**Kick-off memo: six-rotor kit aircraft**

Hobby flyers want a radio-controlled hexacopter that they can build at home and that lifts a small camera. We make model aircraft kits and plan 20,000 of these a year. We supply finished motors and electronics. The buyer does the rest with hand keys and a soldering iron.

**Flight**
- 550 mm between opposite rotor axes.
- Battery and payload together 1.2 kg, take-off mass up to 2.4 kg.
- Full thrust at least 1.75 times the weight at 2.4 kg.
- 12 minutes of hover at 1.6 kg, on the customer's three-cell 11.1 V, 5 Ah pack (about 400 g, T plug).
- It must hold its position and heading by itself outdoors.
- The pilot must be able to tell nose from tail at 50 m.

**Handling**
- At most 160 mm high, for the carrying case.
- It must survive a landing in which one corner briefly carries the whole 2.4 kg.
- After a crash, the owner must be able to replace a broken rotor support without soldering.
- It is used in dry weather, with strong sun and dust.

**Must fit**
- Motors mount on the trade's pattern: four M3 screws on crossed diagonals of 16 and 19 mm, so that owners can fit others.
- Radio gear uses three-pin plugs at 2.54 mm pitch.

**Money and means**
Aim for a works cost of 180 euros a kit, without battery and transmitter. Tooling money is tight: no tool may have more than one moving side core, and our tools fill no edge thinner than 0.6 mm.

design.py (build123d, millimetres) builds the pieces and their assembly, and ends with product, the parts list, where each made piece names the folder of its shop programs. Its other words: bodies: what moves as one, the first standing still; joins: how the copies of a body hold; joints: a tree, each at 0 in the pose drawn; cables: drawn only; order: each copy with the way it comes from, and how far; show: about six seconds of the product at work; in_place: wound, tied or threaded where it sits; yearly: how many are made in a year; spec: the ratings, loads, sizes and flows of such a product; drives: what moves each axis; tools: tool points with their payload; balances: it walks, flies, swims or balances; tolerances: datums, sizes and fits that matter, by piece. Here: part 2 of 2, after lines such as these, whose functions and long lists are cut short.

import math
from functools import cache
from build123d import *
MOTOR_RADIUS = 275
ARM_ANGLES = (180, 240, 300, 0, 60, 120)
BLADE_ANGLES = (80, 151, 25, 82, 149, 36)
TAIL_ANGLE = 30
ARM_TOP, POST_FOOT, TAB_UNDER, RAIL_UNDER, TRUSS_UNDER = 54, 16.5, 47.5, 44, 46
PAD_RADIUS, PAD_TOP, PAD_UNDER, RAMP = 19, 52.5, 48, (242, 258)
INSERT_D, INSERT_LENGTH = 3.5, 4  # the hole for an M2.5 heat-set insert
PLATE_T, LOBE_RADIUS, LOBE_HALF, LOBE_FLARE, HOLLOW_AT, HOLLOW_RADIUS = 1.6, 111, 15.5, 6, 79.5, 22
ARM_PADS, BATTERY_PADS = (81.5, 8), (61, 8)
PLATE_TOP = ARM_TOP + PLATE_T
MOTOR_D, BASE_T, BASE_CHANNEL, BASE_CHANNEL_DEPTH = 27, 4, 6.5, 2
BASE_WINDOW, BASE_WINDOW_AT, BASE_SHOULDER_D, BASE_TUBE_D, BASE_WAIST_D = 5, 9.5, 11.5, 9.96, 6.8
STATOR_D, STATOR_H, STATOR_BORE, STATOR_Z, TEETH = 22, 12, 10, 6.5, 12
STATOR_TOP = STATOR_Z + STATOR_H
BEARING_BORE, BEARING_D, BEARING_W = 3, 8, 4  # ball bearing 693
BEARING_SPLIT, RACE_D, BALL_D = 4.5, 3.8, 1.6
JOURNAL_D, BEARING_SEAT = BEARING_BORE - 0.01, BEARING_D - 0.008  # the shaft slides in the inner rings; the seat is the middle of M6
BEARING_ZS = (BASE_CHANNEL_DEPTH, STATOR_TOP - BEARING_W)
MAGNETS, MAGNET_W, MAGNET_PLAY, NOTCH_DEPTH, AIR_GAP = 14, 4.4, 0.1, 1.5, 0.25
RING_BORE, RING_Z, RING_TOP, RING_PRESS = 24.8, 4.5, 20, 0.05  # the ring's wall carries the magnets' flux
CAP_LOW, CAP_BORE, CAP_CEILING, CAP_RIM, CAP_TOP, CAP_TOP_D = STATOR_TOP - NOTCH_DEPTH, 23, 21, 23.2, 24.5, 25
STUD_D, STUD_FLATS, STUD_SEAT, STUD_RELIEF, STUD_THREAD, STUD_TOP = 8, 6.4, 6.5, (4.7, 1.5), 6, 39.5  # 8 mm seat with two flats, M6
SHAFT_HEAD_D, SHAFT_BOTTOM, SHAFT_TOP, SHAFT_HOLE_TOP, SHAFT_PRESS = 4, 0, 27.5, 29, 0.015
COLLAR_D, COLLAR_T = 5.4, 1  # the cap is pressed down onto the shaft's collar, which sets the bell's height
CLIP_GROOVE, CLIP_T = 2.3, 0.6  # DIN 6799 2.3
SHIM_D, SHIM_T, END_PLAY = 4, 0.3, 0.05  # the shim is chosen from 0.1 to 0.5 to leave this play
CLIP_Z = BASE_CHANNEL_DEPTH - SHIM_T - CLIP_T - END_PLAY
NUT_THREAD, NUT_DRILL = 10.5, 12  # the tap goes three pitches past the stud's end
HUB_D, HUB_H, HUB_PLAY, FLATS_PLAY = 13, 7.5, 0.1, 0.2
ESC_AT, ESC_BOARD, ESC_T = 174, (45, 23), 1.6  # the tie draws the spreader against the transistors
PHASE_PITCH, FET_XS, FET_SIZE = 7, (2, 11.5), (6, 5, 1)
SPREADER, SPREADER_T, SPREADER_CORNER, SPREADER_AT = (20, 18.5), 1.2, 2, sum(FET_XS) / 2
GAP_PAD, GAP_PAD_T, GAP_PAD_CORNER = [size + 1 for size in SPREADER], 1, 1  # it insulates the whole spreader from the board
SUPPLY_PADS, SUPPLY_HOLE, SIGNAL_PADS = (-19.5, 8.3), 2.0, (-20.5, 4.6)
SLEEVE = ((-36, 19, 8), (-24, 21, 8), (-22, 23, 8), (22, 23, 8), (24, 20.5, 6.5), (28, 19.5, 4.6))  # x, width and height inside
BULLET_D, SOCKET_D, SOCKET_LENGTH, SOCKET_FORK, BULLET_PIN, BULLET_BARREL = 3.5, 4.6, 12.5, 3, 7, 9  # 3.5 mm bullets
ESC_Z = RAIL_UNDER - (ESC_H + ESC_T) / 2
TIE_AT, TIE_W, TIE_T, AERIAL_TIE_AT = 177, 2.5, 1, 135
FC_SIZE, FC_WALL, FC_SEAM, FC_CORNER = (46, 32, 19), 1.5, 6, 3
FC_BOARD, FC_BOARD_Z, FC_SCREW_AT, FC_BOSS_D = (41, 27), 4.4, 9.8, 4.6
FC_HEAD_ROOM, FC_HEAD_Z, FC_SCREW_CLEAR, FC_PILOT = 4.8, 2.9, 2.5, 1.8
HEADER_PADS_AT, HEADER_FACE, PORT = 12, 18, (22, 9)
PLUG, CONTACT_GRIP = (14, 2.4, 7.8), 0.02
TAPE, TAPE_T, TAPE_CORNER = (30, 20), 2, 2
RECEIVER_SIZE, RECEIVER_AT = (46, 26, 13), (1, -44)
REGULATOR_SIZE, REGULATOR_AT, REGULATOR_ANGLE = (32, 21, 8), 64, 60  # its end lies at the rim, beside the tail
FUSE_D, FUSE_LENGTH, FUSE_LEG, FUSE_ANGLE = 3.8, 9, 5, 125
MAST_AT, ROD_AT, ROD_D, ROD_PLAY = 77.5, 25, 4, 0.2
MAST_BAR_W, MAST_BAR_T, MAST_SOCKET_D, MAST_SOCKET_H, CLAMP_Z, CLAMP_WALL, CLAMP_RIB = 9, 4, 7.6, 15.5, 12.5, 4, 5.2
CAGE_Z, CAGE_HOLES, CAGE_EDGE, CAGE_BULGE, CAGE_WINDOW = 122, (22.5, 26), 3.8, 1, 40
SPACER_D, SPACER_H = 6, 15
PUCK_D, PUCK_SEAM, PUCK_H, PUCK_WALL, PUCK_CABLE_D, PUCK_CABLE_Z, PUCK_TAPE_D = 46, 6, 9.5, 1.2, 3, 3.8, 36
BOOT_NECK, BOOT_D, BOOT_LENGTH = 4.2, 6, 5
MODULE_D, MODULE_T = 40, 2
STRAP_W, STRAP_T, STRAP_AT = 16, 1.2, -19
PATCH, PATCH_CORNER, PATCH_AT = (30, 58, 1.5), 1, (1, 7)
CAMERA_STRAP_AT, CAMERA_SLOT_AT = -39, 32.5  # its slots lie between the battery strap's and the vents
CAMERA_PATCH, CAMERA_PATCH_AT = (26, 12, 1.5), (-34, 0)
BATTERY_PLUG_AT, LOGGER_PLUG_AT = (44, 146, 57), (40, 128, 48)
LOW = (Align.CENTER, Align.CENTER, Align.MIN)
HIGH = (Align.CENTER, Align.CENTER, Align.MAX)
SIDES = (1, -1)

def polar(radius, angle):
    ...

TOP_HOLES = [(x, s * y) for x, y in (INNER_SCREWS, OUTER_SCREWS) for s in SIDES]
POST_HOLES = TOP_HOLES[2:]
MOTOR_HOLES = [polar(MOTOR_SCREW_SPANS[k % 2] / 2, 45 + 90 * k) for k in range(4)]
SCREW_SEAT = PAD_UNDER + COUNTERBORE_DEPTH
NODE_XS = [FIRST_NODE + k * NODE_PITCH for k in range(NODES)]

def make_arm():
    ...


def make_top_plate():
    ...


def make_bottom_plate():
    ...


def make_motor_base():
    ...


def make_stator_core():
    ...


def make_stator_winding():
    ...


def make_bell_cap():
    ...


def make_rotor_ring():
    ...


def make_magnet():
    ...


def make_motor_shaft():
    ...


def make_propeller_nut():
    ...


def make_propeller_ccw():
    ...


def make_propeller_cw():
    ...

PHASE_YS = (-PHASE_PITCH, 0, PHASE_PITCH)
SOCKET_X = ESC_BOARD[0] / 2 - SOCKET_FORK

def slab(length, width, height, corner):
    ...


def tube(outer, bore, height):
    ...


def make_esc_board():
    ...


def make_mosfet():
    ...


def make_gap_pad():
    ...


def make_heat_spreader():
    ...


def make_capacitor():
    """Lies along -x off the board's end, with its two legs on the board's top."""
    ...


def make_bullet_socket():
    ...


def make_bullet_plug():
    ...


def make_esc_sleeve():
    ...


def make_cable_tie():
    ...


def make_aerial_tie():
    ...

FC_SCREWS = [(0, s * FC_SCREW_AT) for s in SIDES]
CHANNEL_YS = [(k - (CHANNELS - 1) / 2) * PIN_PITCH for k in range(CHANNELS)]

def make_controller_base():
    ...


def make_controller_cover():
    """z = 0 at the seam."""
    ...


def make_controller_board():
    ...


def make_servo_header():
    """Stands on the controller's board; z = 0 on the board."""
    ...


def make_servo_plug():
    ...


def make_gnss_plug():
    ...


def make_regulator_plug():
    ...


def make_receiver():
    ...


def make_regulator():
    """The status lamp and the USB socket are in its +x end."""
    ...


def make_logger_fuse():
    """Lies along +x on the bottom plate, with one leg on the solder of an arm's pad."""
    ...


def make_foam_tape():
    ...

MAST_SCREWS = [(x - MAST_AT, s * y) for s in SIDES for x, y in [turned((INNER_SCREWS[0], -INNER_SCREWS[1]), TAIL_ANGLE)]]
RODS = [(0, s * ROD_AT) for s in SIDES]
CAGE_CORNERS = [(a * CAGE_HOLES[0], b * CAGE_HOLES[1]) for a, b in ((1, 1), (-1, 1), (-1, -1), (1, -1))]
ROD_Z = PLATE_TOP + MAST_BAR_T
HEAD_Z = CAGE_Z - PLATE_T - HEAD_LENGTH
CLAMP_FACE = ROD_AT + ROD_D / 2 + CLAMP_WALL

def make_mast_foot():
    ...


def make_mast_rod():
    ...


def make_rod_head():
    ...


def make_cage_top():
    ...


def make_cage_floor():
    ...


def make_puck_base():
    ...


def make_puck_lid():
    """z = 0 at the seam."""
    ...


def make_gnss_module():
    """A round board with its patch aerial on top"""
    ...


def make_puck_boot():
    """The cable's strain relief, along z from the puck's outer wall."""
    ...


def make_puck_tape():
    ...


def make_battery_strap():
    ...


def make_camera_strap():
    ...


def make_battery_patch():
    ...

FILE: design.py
def make_camera_patch():
    return slab(*CAMERA_PATCH, PATCH_CORNER)


def make_battery_plug():
    """A T plug: two blades square to each other point to -x."""
    with BuildPart() as plug:
        Box(9, 8, 13, align=(Align.MAX, Align.CENTER, Align.CENTER))
        fillet(plug.edges().filter_by(Axis.X), 1)
        # Finger grooves
        with Locations((-4.5, 0, 0)), GridLocations(2, 8, 3, 2):
            Box(0.8, 0.8, 13, mode=Mode.SUBTRACT)
        with Locations((-9, 0, 3.5)):
            Box(16, 4, 1.4)
        with Locations((-9, 0, -3)):
            Box(16, 1.4, 4)
    return plug.part


def make_logger_plug():
    with BuildPart() as plug:
        with BuildSketch(Plane.YZ):
            RectangleRounded(10.2, 5.2, 1.5)
        extrude(amount=-12.4)
        with BuildSketch(Plane.YZ.offset(-12.4)):
            with Locations((2.5, 0), (-2.5, 0)):
                Circle(1)
        extrude(amount=6, mode=Mode.SUBTRACT)
    return plug.part


# ---------------------------------------------------------------- Standard parts


def screw(d, length, head_d, head_h, key, button=False):
    with BuildPart() as piece:
        Cylinder(head_d / 2, head_h, align=LOW)
        if button:
            chamfer(piece.edges().sort_by(Axis.Z)[-1], head_h * 0.6)
        Cylinder(d / 2, length, align=HIGH)
        with BuildSketch(Plane.XY.offset(head_h)):
            RegularPolygon(key / 2, 6, major_radius=False)
        extrude(amount=-head_h * 0.55, mode=Mode.SUBTRACT)
    return piece.part


def set_screw(d, length, key):
    with BuildPart() as piece:
        Cylinder(d / 2, length, align=HIGH)
        with BuildSketch():
            RegularPolygon(key / 2, 6, major_radius=False)
        extrude(amount=-0.6 * d, mode=Mode.SUBTRACT)
    return piece.part


def bearing_ring(d, bore, race_d, race_w, mode):
    ring, race = tube(d, bore, BEARING_W), tube(BEARING_SPLIT + 1, race_d, race_w)
    with BuildPart() as piece:
        add(ring)
        with Locations((0, 0, (BEARING_W - race_w) / 2)):
            add(race, mode=mode)
    return piece.part


def make_insert():
    with BuildPart() as insert:
        Cylinder(INSERT_D / 2, INSERT_LENGTH, align=HIGH)
        Cylinder(2.5 / 2, INSERT_LENGTH, align=HIGH, mode=Mode.SUBTRACT)
    return insert.part


def make_e_clip():
    with BuildPart() as clip:
        with BuildSketch():
            Circle(3)
            Circle(CLIP_GROOVE / 2, mode=Mode.SUBTRACT)
            with Locations((2, 0)):
                Rectangle(4, 1.94, mode=Mode.SUBTRACT)
        extrude(amount=CLIP_T)
    return clip.part


# ---------------------------------------------------------------- Places

HULL = Rot(0, 0, TAIL_ANGLE)
ARMS = [Rot(0, 0, angle) for angle in ARM_ANGLES]
MOTORS = [arm * Pos(MOTOR_RADIUS, 0, PAD_TOP) for arm in ARMS]
ROTORS = [motor * Rot(0, 0, blade - angle) for motor, blade, angle in zip(MOTORS, BLADE_ANGLES, ARM_ANGLES)]
ESCS = [arm * Pos(ESC_AT, 0, ESC_Z) for arm in ARMS]
DECK = POST_FOOT + TAPE_T
CONTROLLER = HULL * Pos(0, 0, DECK)
RECEIVER = HULL * Pos(*RECEIVER_AT, DECK)
REGULATOR = HULL * Rot(0, 0, REGULATOR_ANGLE) * Pos(REGULATOR_AT, 0, DECK)
FUSE = ARMS[4] * Pos(*ARM_PADS, POST_FOOT) * Rot(0, 0, FUSE_ANGLE)
MAST = HULL * Pos(MAST_AT, 0, 0)
PUCK_Z = CAGE_Z + TAPE_T
CAGE_TOP_Z = CAGE_Z + SPACER_H
UPSIDE_DOWN = Rot(180, 0, 0)
HEADERS = [CONTROLLER * Rot(0, 0, angle) * Pos(0, 0, FC_SEAM) for angle in (180, 0)]  # motor outputs, then inputs
RADIO_CHANNELS = 5
MOTOR_PLUGS = [HEADERS[0] * Pos(HEADER_FACE, y, PORT[1] / 2) for y in CHANNEL_YS[2:]]
RADIO_PLUGS = [HEADERS[1] * Pos(HEADER_FACE, y, PORT[1] / 2) for y in CHANNEL_YS[:RADIO_CHANNELS]]
GNSS_PLUG, REGULATOR_PLUG = [header * Pos(HEADER_FACE, sum(ys) / 2, PORT[1] / 2) for header, ys in zip(HEADERS, (CHANNEL_YS[:2], CHANNEL_YS[-2:]))]
RECEIVER_PLUGS = [RECEIVER * Pos(RECEIVER_SIZE[0] / 2 - 5, y, RECEIVER_SIZE[2] / 2) for y in CHANNEL_YS[:RADIO_CHANNELS]]
# The mast foot lies under one inner screw of each tail arm
MAST_SEATS = ((3, 0), (4, 1))
TOP_SEATS = [(n, k) for n in range(6) for k in range(4) if (n, k) not in MAST_SEATS]

if __name__ == "__main__":
    arm, insert = make_arm(), make_insert()
    frame_screw, mast_screw = screw(2.5, 6, 4.7, 1.4, 1.5, True), screw(2.5, 10, 4.5, 2.5, 2)
    motor_screw, head_screw = screw(3, 6, 5.5, 3, 2.5), screw(3, 6, 5.7, 1.65, 2, True)
    cage_screw, clamp_screw, case_screw = screw(3, 8, 5.6, 2.4, 2, True), set_screw(2, CLAMP_WALL, 0.9), screw(2.2, 9.5, 4, 1.6, 1.5, True)
    base, core, winding = make_motor_base(), make_stator_core(), make_stator_winding()
    cap, ring, magnet, shaft = make_bell_cap(), make_rotor_ring(), make_magnet(), make_motor_shaft()
    outer_ring = bearing_ring(BEARING_D, BEARING_SPLIT + 0.1, RACE_D + 0.1, BALL_D, Mode.ADD)
    inner_ring = bearing_ring(BEARING_SPLIT, BEARING_BORE, RACE_D, BALL_D + 0.04, Mode.SUBTRACT)
    shim, clip, nut = tube(SHIM_D, BEARING_BORE + 0.05, SHIM_T), make_e_clip(), make_propeller_nut()
    ccw, cw = make_propeller_ccw(), make_propeller_cw()
    esc_board, mosfet, gap_pad, spreader = make_esc_board(), make_mosfet(), make_gap_pad(), make_heat_spreader()
    capacitor, socket, bullet, sleeve, tie = make_capacitor(), make_bullet_socket(), make_bullet_plug(), make_esc_sleeve(), make_cable_tie()
    header, servo_plug, tape = make_servo_header(), make_servo_plug(), make_foam_tape()
    rod, rod_head, spacer = make_mast_rod(), make_rod_head(), tube(SPACER_D, 3, SPACER_H)

    assembly = Compound(children=[
        HULL * Pos(0, 0, POST_FOOT - PLATE_T) * make_bottom_plate(),  # Bottom plate-1
        HULL * Pos(0, 0, ARM_TOP) * make_top_plate(),  # Top plate-1
        *[place * arm for place in ARMS[:2]],  # Red arm
        *[place * arm for place in ARMS[2:]],  # White arm
        *[place * Pos(x, y, ARM_TOP) * insert for place in ARMS for x, y in TOP_HOLES],  # Insert
        *[place * Pos(x, y, POST_FOOT) * UPSIDE_DOWN * insert for place in ARMS for x, y in POST_HOLES],  # Insert
        *[ARMS[n] * Pos(*TOP_HOLES[k], PLATE_TOP) * frame_screw for n, k in TOP_SEATS],  # Frame screw, thread lock
        *[place * Pos(x, y, POST_FOOT - PLATE_T) * UPSIDE_DOWN * frame_screw for place in ARMS for x, y in POST_HOLES],  # Frame screw, thread lock
        *[place * base for place in MOTORS],  # Motor base
        *[place * core for place in MOTORS],  # Stator core
        *[place * winding for place in MOTORS],  # Stator winding
        *[place * Pos(0, 0, z) * outer_ring for place in MOTORS for z in BEARING_ZS],  # Bearing outer ring
        *[place * Pos(0, 0, z) * inner_ring for place in ROTORS for z in BEARING_ZS],  # Bearing inner ring
        *[place * Pos(x, y, SCREW_SEAT - PAD_TOP) * UPSIDE_DOWN * motor_screw for place in MOTORS for x, y in MOTOR_HOLES],  # Motor screw, thread lock
        *[place * cap for place in ROTORS[0::2]],  # Bell cap
        *[place * cap for place in ROTORS[1::2]],  # Bell cap, left-hand thread
        *[place * ring for place in ROTORS],  # Rotor ring
        *[place * Rot(0, 0, k * 360 / MAGNETS) * magnet for place in ROTORS for k in range(MAGNETS)],  # Magnet
        *[place * shaft for place in ROTORS],  # Motor shaft
        *[place * Pos(0, 0, BEARING_ZS[0] - SHIM_T - END_PLAY) * shim for place in MOTORS],  # Shim
        *[place * Pos(0, 0, CLIP_Z) * clip for place in MOTORS],  # E-clip
        *[place * Pos(0, 0, CAP_TOP) * ccw for place in ROTORS[0::2]],  # Propeller CCW
        *[place * Pos(0, 0, CAP_TOP) * cw for place in ROTORS[1::2]],  # Propeller CW
        *[place * Pos(0, 0, CAP_TOP + HUB_H) * nut for place in ROTORS[0::2]],  # Domed nut
        *[place * Pos(0, 0, CAP_TOP + HUB_H) * nut for place in ROTORS[1::2]],  # Domed nut, left-hand thread
        *[place * esc_board for place in ESCS],  # ESC board
        *[place * Pos(x, y, 0) * mosfet for place in ESCS for y in PHASE_YS for x in FET_XS],  # MOSFET
        *[place * Pos(SPREADER_AT, 0, -FET_SIZE[2] - GAP_PAD_T) * gap_pad for place in ESCS],  # Thermal pad
        *[place * Pos(SPREADER_AT, 0, -FET_SIZE[2] - GAP_PAD_T - SPREADER_T) * spreader for place in ESCS],  # Heat spreader
        *[place * Pos(-ESC_BOARD[0] / 2, 0, ESC_T / 2) * capacitor for place in ESCS],  # Capacitor
        *[place * Pos(SOCKET_X, y, ESC_T / 2) * socket for place in ESCS for y in PHASE_YS],  # Bullet socket
        *[place * Pos(SOCKET_X + SOCKET_LENGTH, y, ESC_T / 2) * bullet for place in ESCS for y in PHASE_YS],  # Bullet plug
        *[place * Pos(0, 0, ESC_T / 2) * sleeve for place in ESCS],  # ESC sleeve
        *[place * Pos(TIE_AT, 0, 0) * tie for place in ARMS],  # Cable tie
        ARMS[2] * Pos(AERIAL_TIE_AT, 0, 0) * make_aerial_tie(),  # Aerial tie-1
        ARMS[4] * Pos(AERIAL_TIE_AT, 0, 0) * Rot(0, 0, 180) * make_aerial_tie(),  # Lead tie-1
        *[place * Pos(0, 0, -TAPE_T) * tape for place in (CONTROLLER, RECEIVER, REGULATOR)],  # Foam tape
        CONTROLLER * make_controller_base(),  # Controller base-1
        CONTROLLER * Pos(0, 0, FC_BOARD_Z) * make_controller_board(),  # Flight controller board-1
        CONTROLLER * Pos(0, 0, FC_SEAM) * make_controller_cover(),  # Controller cover-1
        *[CONTROLLER * Pos(x, y, FC_HEAD_Z) * UPSIDE_DOWN * case_screw for x, y in FC_SCREWS],  # Case screw
        *[place * header for place in HEADERS],  # Servo header
        *[place * servo_plug for place in MOTOR_PLUGS + RADIO_PLUGS + RECEIVER_PLUGS],  # Servo plug
        GNSS_PLUG * make_gnss_plug(),  # GNSS plug-1
        REGULATOR_PLUG * make_regulator_plug(),  # Regulator plug-1
        RECEIVER * make_receiver(),  # Radio receiver-1
        REGULATOR * make_regulator(),  # Regulator-1
        FUSE * make_logger_fuse(),  # Logger fuse-1
        MAST * Pos(0, 0, PLATE_TOP) * make_mast_foot(),  # Mast foot-1
        *[MAST * Pos(x, y, ROD_Z) * mast_screw for x, y in MAST_SCREWS],  # Mast screw, thread lock
        *[MAST * Pos(x, y, ROD_Z) * rod for x, y in RODS],  # Mast rod
        *[MAST * Pos(0, s * CLAMP_FACE, PLATE_TOP + CLAMP_Z) * Rot(-90 * s, 0, 0) * clamp_screw for s in SIDES],  # Clamp screw
        *[MAST * Pos(x, y, HEAD_Z) * rod_head for x, y in RODS],  # Rod head
        MAST * Pos(0, 0, CAGE_Z - PLATE_T) * make_cage_floor(),  # Cage floor-1
        *[MAST * Pos(x, y, CAGE_Z) * head_screw for x, y in RODS],  # Head screw, thread lock
        *[MAST * Pos(x, y, CAGE_Z) * spacer for x, y in CAGE_CORNERS],  # Cage spacer
        MAST * Pos(0, 0, CAGE_TOP_Z) * make_cage_top(),  # Cage top-1
        *[MAST * Pos(x, y, CAGE_Z - PLATE_T) * UPSIDE_DOWN * cage_screw for x, y in CAGE_CORNERS],  # Cage screw
        *[MAST * Pos(x, y, CAGE_TOP_Z + PLATE_T) * cage_screw for x, y in CAGE_CORNERS],  # Cage screw
        MAST * Pos(0, 0, CAGE_Z) * make_puck_tape(),  # Puck tape-1
        MAST * Pos(0, 0, PUCK_Z) * make_puck_base(),  # Puck base-1
        MAST * Pos(0, 0, PUCK_Z + PUCK_WALL) * make_gnss_module(),  # GNSS module-1
        MAST * Pos(-PUCK_D / 2, 0, PUCK_Z + PUCK_CABLE_Z) * Rot(0, -90, 0) * make_puck_boot(),  # Puck boot-1
        MAST * Pos(0, 0, PUCK_Z + PUCK_SEAM) * make_puck_lid(),  # Puck lid-1
        HULL * Pos(0, STRAP_AT, 0) * make_battery_strap(),  # Battery strap-1
        HULL * Pos(*PATCH_AT, PLATE_TOP) * make_battery_patch(),  # Battery patch-1
        HULL * Pos(CAMERA_STRAP_AT, 0, 0) * Rot(0, 0, 90) * make_camera_strap(),  # Camera strap-1
        HULL * Pos(*CAMERA_PATCH_AT, PLATE_TOP) * make_camera_patch(),  # Camera patch-1
        Pos(BATTERY_PLUG_AT) * make_battery_plug(),  # Battery plug-1
        Pos(LOGGER_PLUG_AT) * make_logger_plug(),  # Logger plug-1
    ])


# ---------------------------------------------------------------- The product

SIX = range(1, 7)
ARM_NAMES = ["Red arm-1", "Red arm-2", "White arm-1", "White arm-2", "White arm-3", "White arm-4"]
PROPELLERS = [f"Propeller {'CCW' if n % 2 else 'CW'}-{(n + 1) // 2}" for n in SIX]
# The clockwise rotors have left-hand threads, so that each propeller's drag tightens its nut.
# The nuts are drawn up to 0.8 N m: about 600 N, or 12 MPa on the hub and 35 MPa in the stud's relief.
LEFT_HAND = ", left-hand thread"
CAPS, NUTS = [[f"{name}{'' if n % 2 else LEFT_HAND}-{(n + 1) // 2}" for n in SIX] for name in ("Bell cap", "Domed nut")]
FRAME_SCREW, MOTOR_SCREW = "Frame screw, thread lock", "Motor screw, thread lock"
UP, DOWN = [0, 0, 1], [0, 0, -1]


def copies(name, first, last):
    return [f"{name}-{k}" for k in range(first, last + 1)]


def share(name, n, each):
    """The copies of a piece that belong to arm n."""
    return copies(name, each * (n - 1) + 1, each * n)


def at(place, *point):
    return [round(v, 2) for v in (place * Pos(point)).position]


def way(place, *direction):
    return [round(v, 4) for v in (Rot(place.orientation) * Pos(direction)).position]


def post_inserts(n):
    return share("Insert", n + 12, 2)


def cable(d, finish, points):
    """A lead on the frame that runs smoothly through the points."""
    ps = [Vector(p) for p in points]
    runs = [(b - a).normalized() for a, b in zip(ps, ps[1:])]
    ways = [runs[0], *[(a + b).normalized() for a, b in zip(runs, runs[1:])], runs[-1]]
    return {"d": d, "finish": finish, "through": [["frame", list(p), [round(v, 3) for v in w]] for p, w in zip(ps, ways)]}


def along(place, *points):
    return [at(place, *p) for p in points]


def plug_tail(place):
    """Points that lead straight into a servo plug's back."""
    return along(place, (PLUG[0] + 7, 0, 0), (PLUG[0], 0, 0))


RED, BLACK, ORANGE, GREY = "#c8201e plastic", "black rubber", "#e8641e plastic", "#b4b4b4 plastic"
ESC_MID, ESC_TOP, ESC_MOUTH = ESC_Z + ESC_T / 2, ESC_Z + ESC_T, ESC_AT + SLEEVE[0][0]
BULLET_END = ESC_AT + SOCKET_X + SOCKET_LENGTH + BULLET_BARREL
SIGNAL_WAYS = (
    ((-60, -28, 36), (-54, -12, 32)),
    ((-58, -52, 38), (-66, -30, 42), (-58, -6, 34)),
    ((-4, -70, 34), (-26, -64, 38), (-48, -30, 44), (-56, -4, 38)),
    ((58, -36, 42), (20, -24, 46), (-30, -14, 47), (-52, 0, 40)),
    ((58, 32, 38), (20, 20, 44), (-30, 12, 45), (-52, 4, 38)),
    ((-6, 66, 30), (-38, 44, 34), (-57, 14, 33)),
)


def arm_cables(n):
    arm, leads = ARMS[n - 1], []
    for s, finish in zip(SIDES, (RED, BLACK)):
        run = [(ARM_PADS[0], s * ARM_PADS[1], POST_FOOT + 1.3), (94, s * 4, 20), (106, s * 2, 26), (119, s * 2.5, 34), (ESC_MOUTH - 8, s * 5, 38.5), (ESC_MOUTH + 1, s * 7.4, ESC_MID)]
        leads.append(cable(2.6, finish, along(arm, *run, (ESC_AT + SUPPLY_PADS[0] - 6, s * SUPPLY_PADS[1], ESC_TOP + 1.2), (ESC_AT + SUPPLY_PADS[0], s * SUPPLY_PADS[1], ESC_TOP + 1.3))))
    run = [(ESC_AT + SIGNAL_PADS[0], SIGNAL_PADS[1], ESC_TOP + 0.6), (ESC_MOUTH, 5, ESC_TOP + 1), (ESC_MOUTH - 10, 1, 41), (120, 0, 37), (106, 0, 30), (90, 0, 30)]
    leads.append(cable(1.2, ORANGE, along(arm, *run) + along(HULL, *SIGNAL_WAYS[n - 1]) + plug_tail(MOTOR_PLUGS[-n])))
    for k, y in enumerate(PHASE_YS):
        x, side, lane = NODE_XS[-1] + 1.8 * (k - 1), -8.4 + 2 * (k == 1), 2 * (k - 1)
        run = [(BULLET_END, y, ESC_MID), (BULLET_END + 4, y, ESC_MID), (x - 4, (y + 2 * side) / 3, 39), (x, side, TRUSS_UNDER), (x, side, ARM_TOP)]
        run += [(x + 6, (side + lane) / 2, 61 - k), (MOTOR_RADIUS - 19, lane, PAD_TOP + 3), (MOTOR_RADIUS - 13, lane, PAD_TOP + 2.4), (MOTOR_RADIUS - 8.5, lane, PAD_TOP + 3.9)]
        leads.append(cable(1.7, BLACK, along(arm, *run)))
    return leads


def hull_cables():
    leads, end = [], -REGULATOR_SIZE[0] / 2
    for s, finish in zip(SIDES, (RED, BLACK)):
        pad = (BATTERY_PADS[0], s * BATTERY_PADS[1])
        x, y, z = BATTERY_PLUG_AT
        run = along(HULL, (*pad, POST_FOOT + 2.1), (pad[0] - 3 + s, pad[1] + 12, 23 - 2 * s))
        run += along(ARMS[4], *[(a, b, c - 2.2 * s) for a, b, c in ((66, 8, 26), (80, 18, 27), (102, 21, 28), (122, 18, 32), (AERIAL_TIE_AT + 4, 15, 36))])
        leads.append(cable(4.2, finish, run + [(x + 22 + s, y + 1, 43 - s), (x + 13, y + 1, z - 3 + s * 3), (x, y, z + s * 3)]))
        run = along(HULL, (*pad, POST_FOOT + 0.8), (pad[0] - 12, pad[1] + 4, 19), (36, 21 + s * 2, 20))
        leads.append(cable(1.6, finish, run + along(REGULATOR, (end - 8, s * 1.5 - 6.5, 3), (end, s * 1.5 - 6, 4))))
        x, y, z = LOGGER_PLUG_AT
        run = [(x, y + s * 2.5, z), (x + 8, y - 1 + s * 2, z)] + along(ARMS[4], (AERIAL_TIE_AT - 3, 16, 47 + s), (120, 18, 42 + s), (100, 25, 36 + s))
        if s > 0:
            run += along(ARMS[4], (80, 30, 26), (71, 26, 20)) + along(FUSE, (FUSE_LEG + FUSE_LENGTH, 0, FUSE_D / 2))
        else:
            run += along(ARMS[4], (88, 14, 33), (84, 0, 26), (ARM_PADS[0], -ARM_PADS[1], POST_FOOT + 0.8))
        leads.append(cable(1.6, finish, run))
    for k, plug in enumerate(RECEIVER_PLUGS):
        slack = [(51 + k, -58 + 2 * k, 29 + k), (42 + k, -67 + k, 38 + 2 * k), (32 + 2 * k, -57 + k, 43 + 1.5 * k), (48, -52 + k, 36 + 2 * k), (64 - k, -42, 33 + 2 * k), (60 - k, -20 + 2 * k, 30 + k)]
        leads.append(cable(1.2, ORANGE, plug_tail(plug)[::-1] + along(HULL, *slack) + plug_tail(RADIO_PLUGS[k])))
    puck, z = MAST_AT - PUCK_D / 2, PUCK_Z + PUCK_CABLE_Z
    run = [(MAST_AT - MODULE_D / 2, 0, z), (puck - BOOT_LENGTH + 1, 0, z), (puck - BOOT_LENGTH - 1, 0, z), (43, 1, 119), (45, 3, 106), (53, 12, 88), (66, 17, 71), (73, 8, 63), (66, -6, 60), (58, -9, 53)]
    run += [(48, -2, 44), (30, 14, 39), (0, 22, 34), (-30, 27, 29), (-46, 25, 28), (-49, 13, 28)]
    leads.append(cable(PUCK_CABLE_D, BLACK, along(HULL, *run) + plug_tail(GNSS_PLUG)))
    run = along(REGULATOR, (end, 3, 4), (end - 8, 2, 6)) + along(HULL, (25, 25, 28), (42, 25, 30), (49, 14, 29))
    leads.append(cable(PUCK_CABLE_D, BLACK, run + plug_tail(REGULATOR_PLUG)))
    # Two aerials hang out of the front bay
    end = -RECEIVER_SIZE[0] / 2
    run = [(-21, -79, 22), (-32, -99, 14), (-55, -103, 8), (-68, -99, 8), (-72, -104, 3), (-66, -108, 3), (-64, -100, 10), (-81, -90, 10)]
    leads.append(cable(1.8, BLACK, along(RECEIVER, (end, -2, 5), (end - 10, -3, 5)) + run))
    run = [(-6, -71, 43), (-9, -93, 38), (-1, -108, 30), (18, -115, 26), (40, -116, 30)]
    tied = along(ARMS[2], (AERIAL_TIE_AT - 8, -16, 41), (AERIAL_TIE_AT, -15.3, 47))
    leads.append(cable(1.3, GREY, along(RECEIVER, (end, -6, 9), (end - 8, -7, 11)) + run + tied))
    return leads


def arm_joins(n):
    arm, board, pad = ARM_NAMES[n - 1], f"ESC board-{n}", f"Thermal pad-{n}"
    # The inserts are knurled and melted in
    joins = [[insert, arm, "press"] for insert in share("Insert", n, 4) + post_inserts(n)]
    # Outer rings, rotor ring and shaft are pressed with retaining compound, which holds them when hot
    joins += [[ring, f"Motor base-{n}", "press"] for ring in share("Bearing outer ring", n, 2)]
    joins += [[f"Stator core-{n}", f"Motor base-{n}", "glue"], [f"Rotor ring-{n}", CAPS[n - 1], "press"], [f"Motor shaft-{n}", CAPS[n - 1], "press"]]
    joins += [[magnet, f"Rotor ring-{n}", "glue"] for magnet in share("Magnet", n, MAGNETS)]
    joins += [[f"E-clip-{n}", f"Motor shaft-{n}", "snap"]]
    joins += [[part, board, "solder"] for part in share("MOSFET", n, 6) + share("Bullet socket", n, 3) + [f"Capacitor-{n}"]]
    joins += [[pad, fet, "glue"] for fet in share("MOSFET", n, 6)] + [[f"Heat spreader-{n}", pad, "glue"]]
    # The bullets hold by their spring cages and pull apart by hand
    joins += [[plug, socket, "press"] for plug, socket in zip(share("Bullet plug", n, 3), share("Bullet socket", n, 3))]
    return joins + [[f"Cable tie-{n}", arm, "tie"], [f"Cable tie-{n}", f"ESC sleeve-{n}", "tie"]]


def put(names, direction=None, travel=30):
    names = [names] if isinstance(names, str) else names
    return {"put": names, "from": direction, "travel": travel} if direction else {"put": names}


def arm_steps(n):
    outward, inward = way(ARMS[n - 1], 1, 0, 0), way(ARMS[n - 1], -1, 0, 0)
    lower, upper = zip(share("Bearing outer ring", n, 2), share("Bearing inner ring", n, 2))
    # Each magnet slides up into its notch. The finished bell is balanced with putty inside the spigot
    bell = [put(CAPS[n - 1]), put(f"Motor shaft-{n}", DOWN, 15), put(f"Rotor ring-{n}", DOWN, 22), *[put(magnet, DOWN, 22) for magnet in share("Magnet", n, MAGNETS)]]
    motor = [put(f"Motor base-{n}"), put(list(lower), DOWN, 10), put(list(upper), UP, 10), put([f"Stator core-{n}", f"Stator winding-{n}"], UP, 18)]
    motor += [{"group": f"bell {n}", "steps": bell}, put(f"@bell {n}", UP, 25), put(f"Shim-{n}", DOWN, 5), put(f"E-clip-{n}", inward, 20)]
    arm = [put(ARM_NAMES[n - 1]), put(share("Insert", n, 4), UP, 8), put(post_inserts(n), DOWN, 8)]
    arm += [{"group": f"motor {n}", "steps": motor}, put(f"@motor {n}", UP, 10), put(share(MOTOR_SCREW, n, 4), DOWN, 60)]
    esc = [put(f"ESC board-{n}"), put(share("MOSFET", n, 6), DOWN, 5), put(f"Capacitor-{n}", UP, 10), put(share("Bullet socket", n, 3), outward, 8)]
    # The sleeve is slid on wide and then shrunk
    esc += [put(f"Thermal pad-{n}", DOWN, 6), put(f"Heat spreader-{n}", DOWN, 6), {"put": [f"ESC sleeve-{n}"], "in_place": "threaded"}]
    steps = [{"group": f"arm {n}", "steps": arm}, put(f"@arm {n}", UP, 70), put(share(FRAME_SCREW, n + 11, 2), DOWN, 20)]
    steps += [{"group": f"controller {n}", "steps": esc}, put(f"@controller {n}", DOWN, 50), {"put": [f"Cable tie-{n}"], "in_place": "tied"}]
    return steps + [put(share("Bullet plug", n, 3), outward, 12)]


SERVO_PLUGS = copies("Servo plug", 1, len(MOTOR_PLUGS) + 2 * RADIO_CHANNELS)
PLUGS = {
    "Servo header-1": SERVO_PLUGS[: len(MOTOR_PLUGS)] + ["GNSS plug-1"],
    "Servo header-2": SERVO_PLUGS[len(MOTOR_PLUGS) : -RADIO_CHANNELS] + ["Regulator plug-1"],
    "Radio receiver-1": SERVO_PLUGS[-RADIO_CHANNELS:],
}
TAIL, NOSE = way(HULL, 1, 0, 0), way(HULL, -1, 0, 0)
CONTROLLER_STEPS = [put("Controller base-1"), {"group": "controller board", "steps": [put("Flight controller board-1"), put(copies("Servo header", 1, 2), UP, 10)]}]
CONTROLLER_STEPS += [put("@controller board", UP, 10), put("Controller cover-1", UP, 20), put(copies("Case screw", 1, 2), DOWN, 15)]
PUCK_STEPS = [put("Puck base-1"), put("GNSS module-1", UP, 10), put("Puck boot-1", UP, 10), put("Puck lid-1", UP, 10)]
CAGE_STEPS = [put("Cage floor-1"), put(copies("Rod head", 1, 2), DOWN, 10), put(copies("Head screw, thread lock", 1, 2), UP, 10), put(copies("Mast rod", 1, 2), DOWN, 15)]
CAGE_STEPS += [put("Puck tape-1", UP, 10), {"group": "puck", "steps": PUCK_STEPS}, put("@puck", UP, 10), put(copies("Cage spacer", 1, 4), UP, 20), put(copies("Cage screw", 1, 4), DOWN, 12)]
CAGE_STEPS += [put("Cage top-1", UP, 10), put(copies("Cage screw", 5, 8), UP, 12)]

BEARING, STATOR = "ball bearing 693ZZ 3x8x4", "wound stator 22x12 of a 2212 brushless outrunner motor, 12 slots, 920 rpm/V, 11.1 V 15 A"
RED_ANODISED = "#a3121f anodised aluminium"
TOP_SPEED = 42700  # degrees a second: 746 rad/s


def made(folder, material, finish, **more):
    return {"folder": folder, "material": material, "finish": finish, **more}


def bought(name, material, finish, grams, **more):
    return {"bought": name, "material": material, "finish": finish, "grams": grams, **more}


def thread(male, d, pitch, start, end, **more):
    return {"male": male, "d": d, "pitch": pitch, "from": list(start), "to": list(end), **more}


STUD = (True, STUD_THREAD, 1, (0, 0, STUD_TOP), (0, 0, CAP_TOP + STUD_SEAT + STUD_RELIEF[1]))
NUT = (False, STUD_THREAD, 1, (0, 0, 0), (0, 0, NUT_THREAD))
CAP_LIMITS = {
    "general": "ISO 2768-fH",
    "datums": [[COLLAR_D / 2 - 0.2, 0, CAP_CEILING], [(SHAFT_HEAD_D - SHAFT_PRESS) / 2, 0, CAP_TOP]],
    "features": [
        {"at": [(SHAFT_HEAD_D - SHAFT_PRESS) / 2, 0, CAP_TOP], "size": "JS6", "ra": 0.8},
        {"at": [(RING_BORE + RING_PRESS) / 2, 0, RING_TOP - 0.5], "size": "js7", "position": 0.03},
        {"at": [(RING_BORE + MOTOR_D) / 4, 0, RING_TOP], "place": 0.05},
    ],
}


product = {
    "name": "Hexacopter drone, 550 mm",
    "yearly": 20000,
    "pieces": {
        "Bottom plate": made("bottom_plate", "FR4", "#26272b plastic"),
        "Top plate": made("top_plate", "FR4", "#26272b plastic"),  # like the cage plates it is made as a board, but carries no circuit
        "Red arm": made("arm", "PA6-GF30", "#b81f1f plastic"),
        "White arm": made("arm", "PA6-GF30", "#f1eee9 plastic"),
        "Insert": {"bought": "INSERT M2.5x4"},
        FRAME_SCREW: {"bought": "ISO7380 M2.5x6", "finish": "blackened steel"},
        "Motor base": made("motor_base", "aluminium 6061-T6", RED_ANODISED),
        "Stator core": bought(STATOR, "electrical steel M270-35A", "#3d4a3f paint", 16),
        "Stator winding": bought(STATOR, "copper", "copper", 9),
        "Bearing outer ring": bought(BEARING, "bearing steel 100Cr6", "steel", 0.6),
        "Bearing inner ring": bought(BEARING, "bearing steel 100Cr6", "steel", 0.25),
        MOTOR_SCREW: {"bought": "ISO4762 M3x6", "finish": "blackened steel"},
        "Bell cap": made("bell_cap", "aluminium 6061-T6", RED_ANODISED, threads=[thread(*STUD)]),

        "Bell cap" + LEFT_HAND: made("bell_cap_left", "aluminium 6061-T6", RED_ANODISED, threads=[thread(*STUD, left=True)]),
        "Rotor ring": made("rotor_ring", "mild steel S235", "#1e1e20 paint"),
        "Magnet": bought("neodymium arc magnet N42SH 12 x 4.4 x 1.1, nickel plated", "neodymium", "nickel", 0.45),
        "Motor shaft": made("motor_shaft", "stainless steel 420", "stainless steel"),
        "Shim": bought("inner-ring shim 3 x 4 x 0.3", "stainless steel 304", "stainless steel", 0.01),
        "E-clip": {"bought": "DIN6799 2.3"},
        "Propeller CCW": made("propeller_ccw", "PA6-GF30", "#232326 plastic"),
        "Propeller CW": made("propeller_cw", "PA6-GF30", "#232326 plastic"),
        "Domed nut": made("propeller_nut", "aluminium 6061-T6", "aluminium", threads=[thread(*NUT)]),
        "Domed nut" + LEFT_HAND: made("propeller_nut_left", "aluminium 6061-T6", "aluminium", threads=[thread(*NUT, left=True)]),
        "ESC board": made("esc_board", "FR4", "green plastic"),
        "MOSFET": bought("MOSFET BSC028N06LS3, 60 V 100 A, SON 5x6", "plastic", "black plastic", 0.1),
        "Thermal pad": made("gap_pad", "rubber", "#8fa3b8 rubber"),  # filled acrylic rubber, self-adhesive
        "Heat spreader": made("heat_spreader", "aluminium 5052-H32", "aluminium"),
        "Capacitor": bought("electrolytic capacitor 330 uF 25 V low ESR, 8 x 11.5", "aluminium", "black plastic", 1),
        "Bullet socket": bought("bullet connector socket 3.5 mm, 40 A, gold plated, sleeved", "brass", "white plastic", 0.9, inside="brass"),
        "Bullet plug": bought("bullet connector plug 3.5 mm, 40 A, gold plated, sleeved", "brass", "black plastic", 1),
        "ESC sleeve": bought("heat-shrink sleeve 25.4 mm, 2:1, shrunk on", "HDPE", "white plastic", 1.5, flexible=True),
        "Cable tie": bought("cable tie 2.5 x 150", "PA6", "black plastic", 0.4, flexible=True),
        "Aerial tie": bought("cable tie 2.5 x 100", "PA6", "black plastic", 0.2, flexible=True),
        "Lead tie": bought("cable tie 2.5 x 100", "PA6", "black plastic", 0.2, flexible=True),
        "Foam tape": made("foam_tape", "foam", "dark grey foam"),
        "Controller base": made("controller_base", "ABS", "#c9c7c0 plastic"),
        "Flight controller board": made("controller_board", "FR4", "green plastic"),
        "Controller cover": made("controller_cover", "ABS", "#c9c7c0 plastic"),
        "Case screw": {"bought": "TAPPING 2.2x9.5"},
        "Servo header": bought("pin header connector, 3 x 8 gold-plated brass terminals at 2.54 mm, right angle", "PBT", "#c8321e plastic", 2),
        "Servo plug": bought("servo connector, 3 crimp terminals at 2.54 mm, keyed", "PBT", "black plastic", 0.4),
        "GNSS plug": bought("crimp connector, 2 x 3 terminals at 2.54 mm, key rib on the right", "PBT", "grey plastic", 0.8),
        "Regulator plug": bought("crimp connector, 2 x 3 terminals at 2.54 mm, key rib on the left", "PBT", "grey plastic", 0.8),
        "Radio receiver": bought("radio receiver 2.4 GHz, 8 channels, 5 V 0.3 W, two aerials", "ABS", "#5c5a5a plastic", 15),
        "Regulator": bought("voltage regulator module 7-26 V to 5 V 3 A with pack-voltage sense wire, status lamp and USB socket", "ABS", "black plastic", 13),
        "Logger fuse": bought("axial wire-ended fuse 3 A 125 V, sleeved", "ceramic", "black plastic", 0.3),
        "Mast foot": made("mast_foot", "PA6-GF30", "#1b1b1d plastic"),
        "Mast screw, thread lock": {"bought": "ISO4762 M2.5x10", "finish": "blackened steel"},
        "Mast rod": bought("carbon fibre rod 4, cut to length and chamfered", "carbon fibre", "#3a3835 plastic", 1),
        "Clamp screw": {"bought": "ISO4026 M2x4", "finish": "stainless steel"},  # flush, so that the mast screws lift past it; the nylon's thread grips it
        "Rod head": made("rod_head", "aluminium 6061-T6", "#46433f anodised aluminium"),
        "Cage floor": made("cage_floor", "FR4", "#26272b plastic"),
        "Head screw, thread lock": {"bought": "ISO7380 M3x6", "finish": "stainless steel"},  # A4, which doesn't pull the compass
        "Cage spacer": bought("nylon spacer M3 x 15, 6 round, tapped through", "PA6", "white plastic", 0.4, threads=[thread(False, 3, 0.5, (0, 0, 0), (0, 0, SPACER_H))]),
        "Cage top": made("cage_top", "FR4", "#26272b plastic"),
        "Cage screw": bought("nylon pan head screw M3x8", "PA6", "white plastic", 0.1, threads=[thread(True, 3, 0.5, (0, 0, 0), (0, 0, -8))]),
        "Puck tape": made("puck_tape", "foam", "dark grey foam"),
        "Puck base": made("puck_base", "ASA", "#77777a plastic"),
        "GNSS module": bought("GNSS receiver and compass module with 25 mm patch aerial, UART and I2C, 5 V 0.3 W", "ceramic", "#b59a7a plastic", 14),
        "Puck boot": bought("strain relief boot for 3 mm cable", "PVC", "#77777a plastic", 0.1),
        "Puck lid": made("puck_lid", "ASA", "white plastic"),
        "Battery strap": bought("hook-and-loop strap 16 x 200", "fabric", "#202024 fabric", 3, flexible=True),
        "Battery patch": made("battery_patch", "fabric", "#c9c9d2 fabric"),
        "Camera strap": bought("hook-and-loop strap 16 x 300", "fabric", "#202024 fabric", 4.5, flexible=True),
        "Camera patch": bought("self-adhesive hook-and-loop patch 26 x 12", "fabric", "#c9c9d2 fabric", 0.2),
        "Battery plug": bought("battery plug, T type, 2 poles, 60 A lasting, for a 3-cell 11.1 V 5 Ah pack", "PA6", "#b5212f plastic", 3),
        "Logger plug": bought("plug XT30, 2 poles, 15 A", "PA6", "#e3cf2a plastic", 1),
    },
    "bodies": {
        "frame": [],
        **{
            f"rotor {n}": [f"{name}-{n}" for name in ("Rotor ring", "Motor shaft", "Shim", "E-clip")]
            + [CAPS[n - 1], PROPELLERS[n - 1], NUTS[n - 1], *share("Magnet", n, MAGNETS), *share("Bearing inner ring", n, 2)]
            for n in SIX
        },
    },
    "joins": [
        *[join for n in SIX for join in arm_joins(n)],
        ["Aerial tie-1", ARM_NAMES[2], "tie"],
        ["Lead tie-1", ARM_NAMES[4], "tie"],
        ["Logger fuse-1", "Bottom plate-1", "solder"],
        *[[f"Foam tape-{k}", part, "glue"] for k, unit in enumerate(("Controller base-1", "Radio receiver-1", "Regulator-1"), 1) for part in (unit, "Bottom plate-1")],
        *[[header, "Flight controller board-1", "solder"] for header in copies("Servo header", 1, 2)],
        # Servo plugs hold by their contact springs and pull off by hand
        *[[plug, socket, "press"] for socket, plugs in PLUGS.items() for plug in plugs],
        *[[f"Mast rod-{k}", fitting, "glue"] for k in (1, 2) for fitting in (f"Rod head-{k}", "Mast foot-1")],
        ["Puck tape-1", "Cage floor-1", "glue"],
        ["Puck tape-1", "Puck base-1", "glue"],
        ["GNSS module-1", "Puck base-1", "glue"],
        ["Puck boot-1", "Puck base-1", "glue"],
        ["Puck lid-1", "Puck base-1", "glue"],
        ["Battery strap-1", "Top plate-1", "tie"],  # threaded through two slots and closed on its own hooks
        ["Battery patch-1", "Top plate-1", "glue"],
        ["Camera strap-1", "Top plate-1", "tie"],  # threaded and closed in the same way
        ["Camera patch-1", "Top plate-1", "glue"],
    ],
    "joints": [{"name": f"rotor {n}", "type": "hinge", "on": "frame", "moves": f"rotor {n}", "at": at(MOTORS[n - 1], 0, 0, STATOR_Z), "axis": UP} for n in SIX],
    # Direct drive: 0.0104 N m/A, less 0.5 A of idle current, gives 0.12 N m at 12 A and 0.15 N m at 15 A
    "drives": [{"joint": f"rotor {n}", "by": [f"Stator core-{n}", f"Rotor ring-{n}"], "rated": 0.12, "peak": 0.15, "speed": TOP_SPEED, "brake": False} for n in SIX],
    # Battery (0.4 kg) and payload (0.8 kg) on the top plate, up to the take-off mass of 2.4 kg
    "tools": [{"on": "Top plate-1", "at": [0, 0, PLATE_TOP], "payload_kg": 1.2}],
    "balances": True,
    # Battery rail: 3-cell pack (not fitted), 11.1 V, 18 A in hover at 1.6 kg, 33 A at 2.4 kg and 80 A for at most 5 s; T plug (the switch), 12 AWG pair, planes of the bottom plate.
    # All on the rail also bears a 4-cell pack (16.8 V full), which is flown with 8 inch propellers. The rail has no fuse, since one that opened would drop the aircraft.
    # 5 V rail: regulator on the battery pads, 3 A; its six-core lead (5 V, ground, pack voltage, lamp, USB D+ and D-) goes to the keyed plug at the controller's tail.
    # The controller divides the pack voltage 5.5 to 1 and lands on a low pack. It is set up and updated through the regulator's USB socket, and passes 5 V on to receiver and puck.
    # Motors 1 to 6: ESC boards 1 to 6 (30 A; 16 AWG pair from the arm's pads; 9 V for the gates made on the board), three phase leads each with 3.5 mm bullets.
    # Throttle: outputs M1 to M6 of the flight controller, one orange lead to each ESC's optocoupler. Rotor position comes from the idle phase.
    # Receiver: five orange leads to inputs 1 to 5; it also carries the disarm command.
    # Its pulses stop if the radio link fails; after 1 s without them the controller lands and stops the rotors.
    # Puck: six-core lead (5 V, ground, TX and RX of the GNSS receiver, SDA and SCL of the compass) to the keyed plug at the controller's nose.
    # Status lamp: in the regulator, proud of the rim. Logger plug: 11.1 V from the pads of arm 5, through a 3 A fuse. There is no brake, encoder or stop button.
    "cables": [lead for n in SIX for lead in arm_cables(n)] + hull_cables(),
    "order": [
        put("Bottom plate-1"),
        *[step for n in SIX for step in arm_steps(n)],
        put("Logger fuse-1", UP, 10),
        {"put": ["Aerial tie-1", "Lead tie-1"], "in_place": "tied"},
        put(copies("Foam tape", 1, 3), UP, 50),
        {"group": "flight controller", "steps": CONTROLLER_STEPS},
        put("@flight controller", UP, 50),
        put(["Radio receiver-1", "Regulator-1"], UP, 50),
        *[put(plug, side, 12) for plugs, side in zip(PLUGS.values(), (NOSE, TAIL, TAIL)) for plug in plugs if plug != "GNSS plug-1"],
        put("Top plate-1", UP, 60),
        put(copies(FRAME_SCREW, 1, len(TOP_SEATS)), UP, 12),
        put(["Battery patch-1", "Camera patch-1"], UP, 10),
        {"put": ["Battery strap-1", "Camera strap-1"], "in_place": "threaded"},
        put("Mast foot-1", UP, 20),
        put(copies("Mast screw, thread lock", 1, 2), UP, 25),
        {"group": "cage", "steps": CAGE_STEPS},
        put("@cage", UP, 20),
        *[put(f"Clamp screw-{k}", way(HULL, 0, s, 0), 8) for k, s in enumerate(SIDES, 1)],
        put("GNSS plug-1", NOSE, 12),  # it is fast to the puck's lead, which goes down through the tail vent first
        put(["Battery plug-1", "Logger plug-1"], UP, 50),
        put(PROPELLERS, UP, 25),
        put(NUTS, UP, 15),
    ],
    "show": [
        {"move": {f"rotor {n}": ccw if n % 2 else -cw for n in SIX}, "seconds": seconds, "steady": True}
        for ccw, cw, seconds in ((360, 360, 1.5), (2160, 2160, 2.5), (4320, 3240, 2))
    ],
    "tolerances": {
        "Motor base": {
            "general": "ISO 2768-mK",
            "datums": [[*polar(MOTOR_D / 2 - 1.5, 45), 0], [BEARING_SEAT / 2, 0, BASE_T]],
            "features": [
                *[{"at": [BEARING_SEAT / 2, 0, z + BEARING_W / 2], "size": "JS6", "position": 0.02, "ra": 0.8} for z in BEARING_ZS],
                {"at": [BASE_TUBE_D / 2, 0, STATOR_Z + STATOR_H / 2], "size": "js7", "position": 0.03},
                {"at": [(BEARING_SEAT + BASE_WAIST_D) / 4, 0, BEARING_ZS[1]], "place": 0.05},
                {"at": [*polar(MOTOR_D / 2 - 1, 45), BASE_T], "place": 0.05},
            ],
        },
        "Motor shaft": {
            "general": "ISO 2768-fH",
            "features": [{"at": [JOURNAL_D / 2, 0, STATOR_Z], "size": "h5", "ra": 0.4}, {"at": [SHAFT_HEAD_D / 2, 0, CAP_TOP], "size": "js5", "position": 0.01, "ra": 0.4}],
        },
        "Bell cap": CAP_LIMITS,
        "Bell cap" + LEFT_HAND: CAP_LIMITS,
        "Rotor ring": {"general": "ISO 2768-fH", "features": [{"at": [RING_BORE / 2, 0, STATOR_TOP], "size": "JS7"}]},
    },
    # 1,185 g without the battery is an estimate from the masses of the kit's parts
    "spec": {"grams": 1185, "volts": 11.1, "watts": 200, "run_hours": 0.2, "use": "outdoor", "rpm": 7100},
}
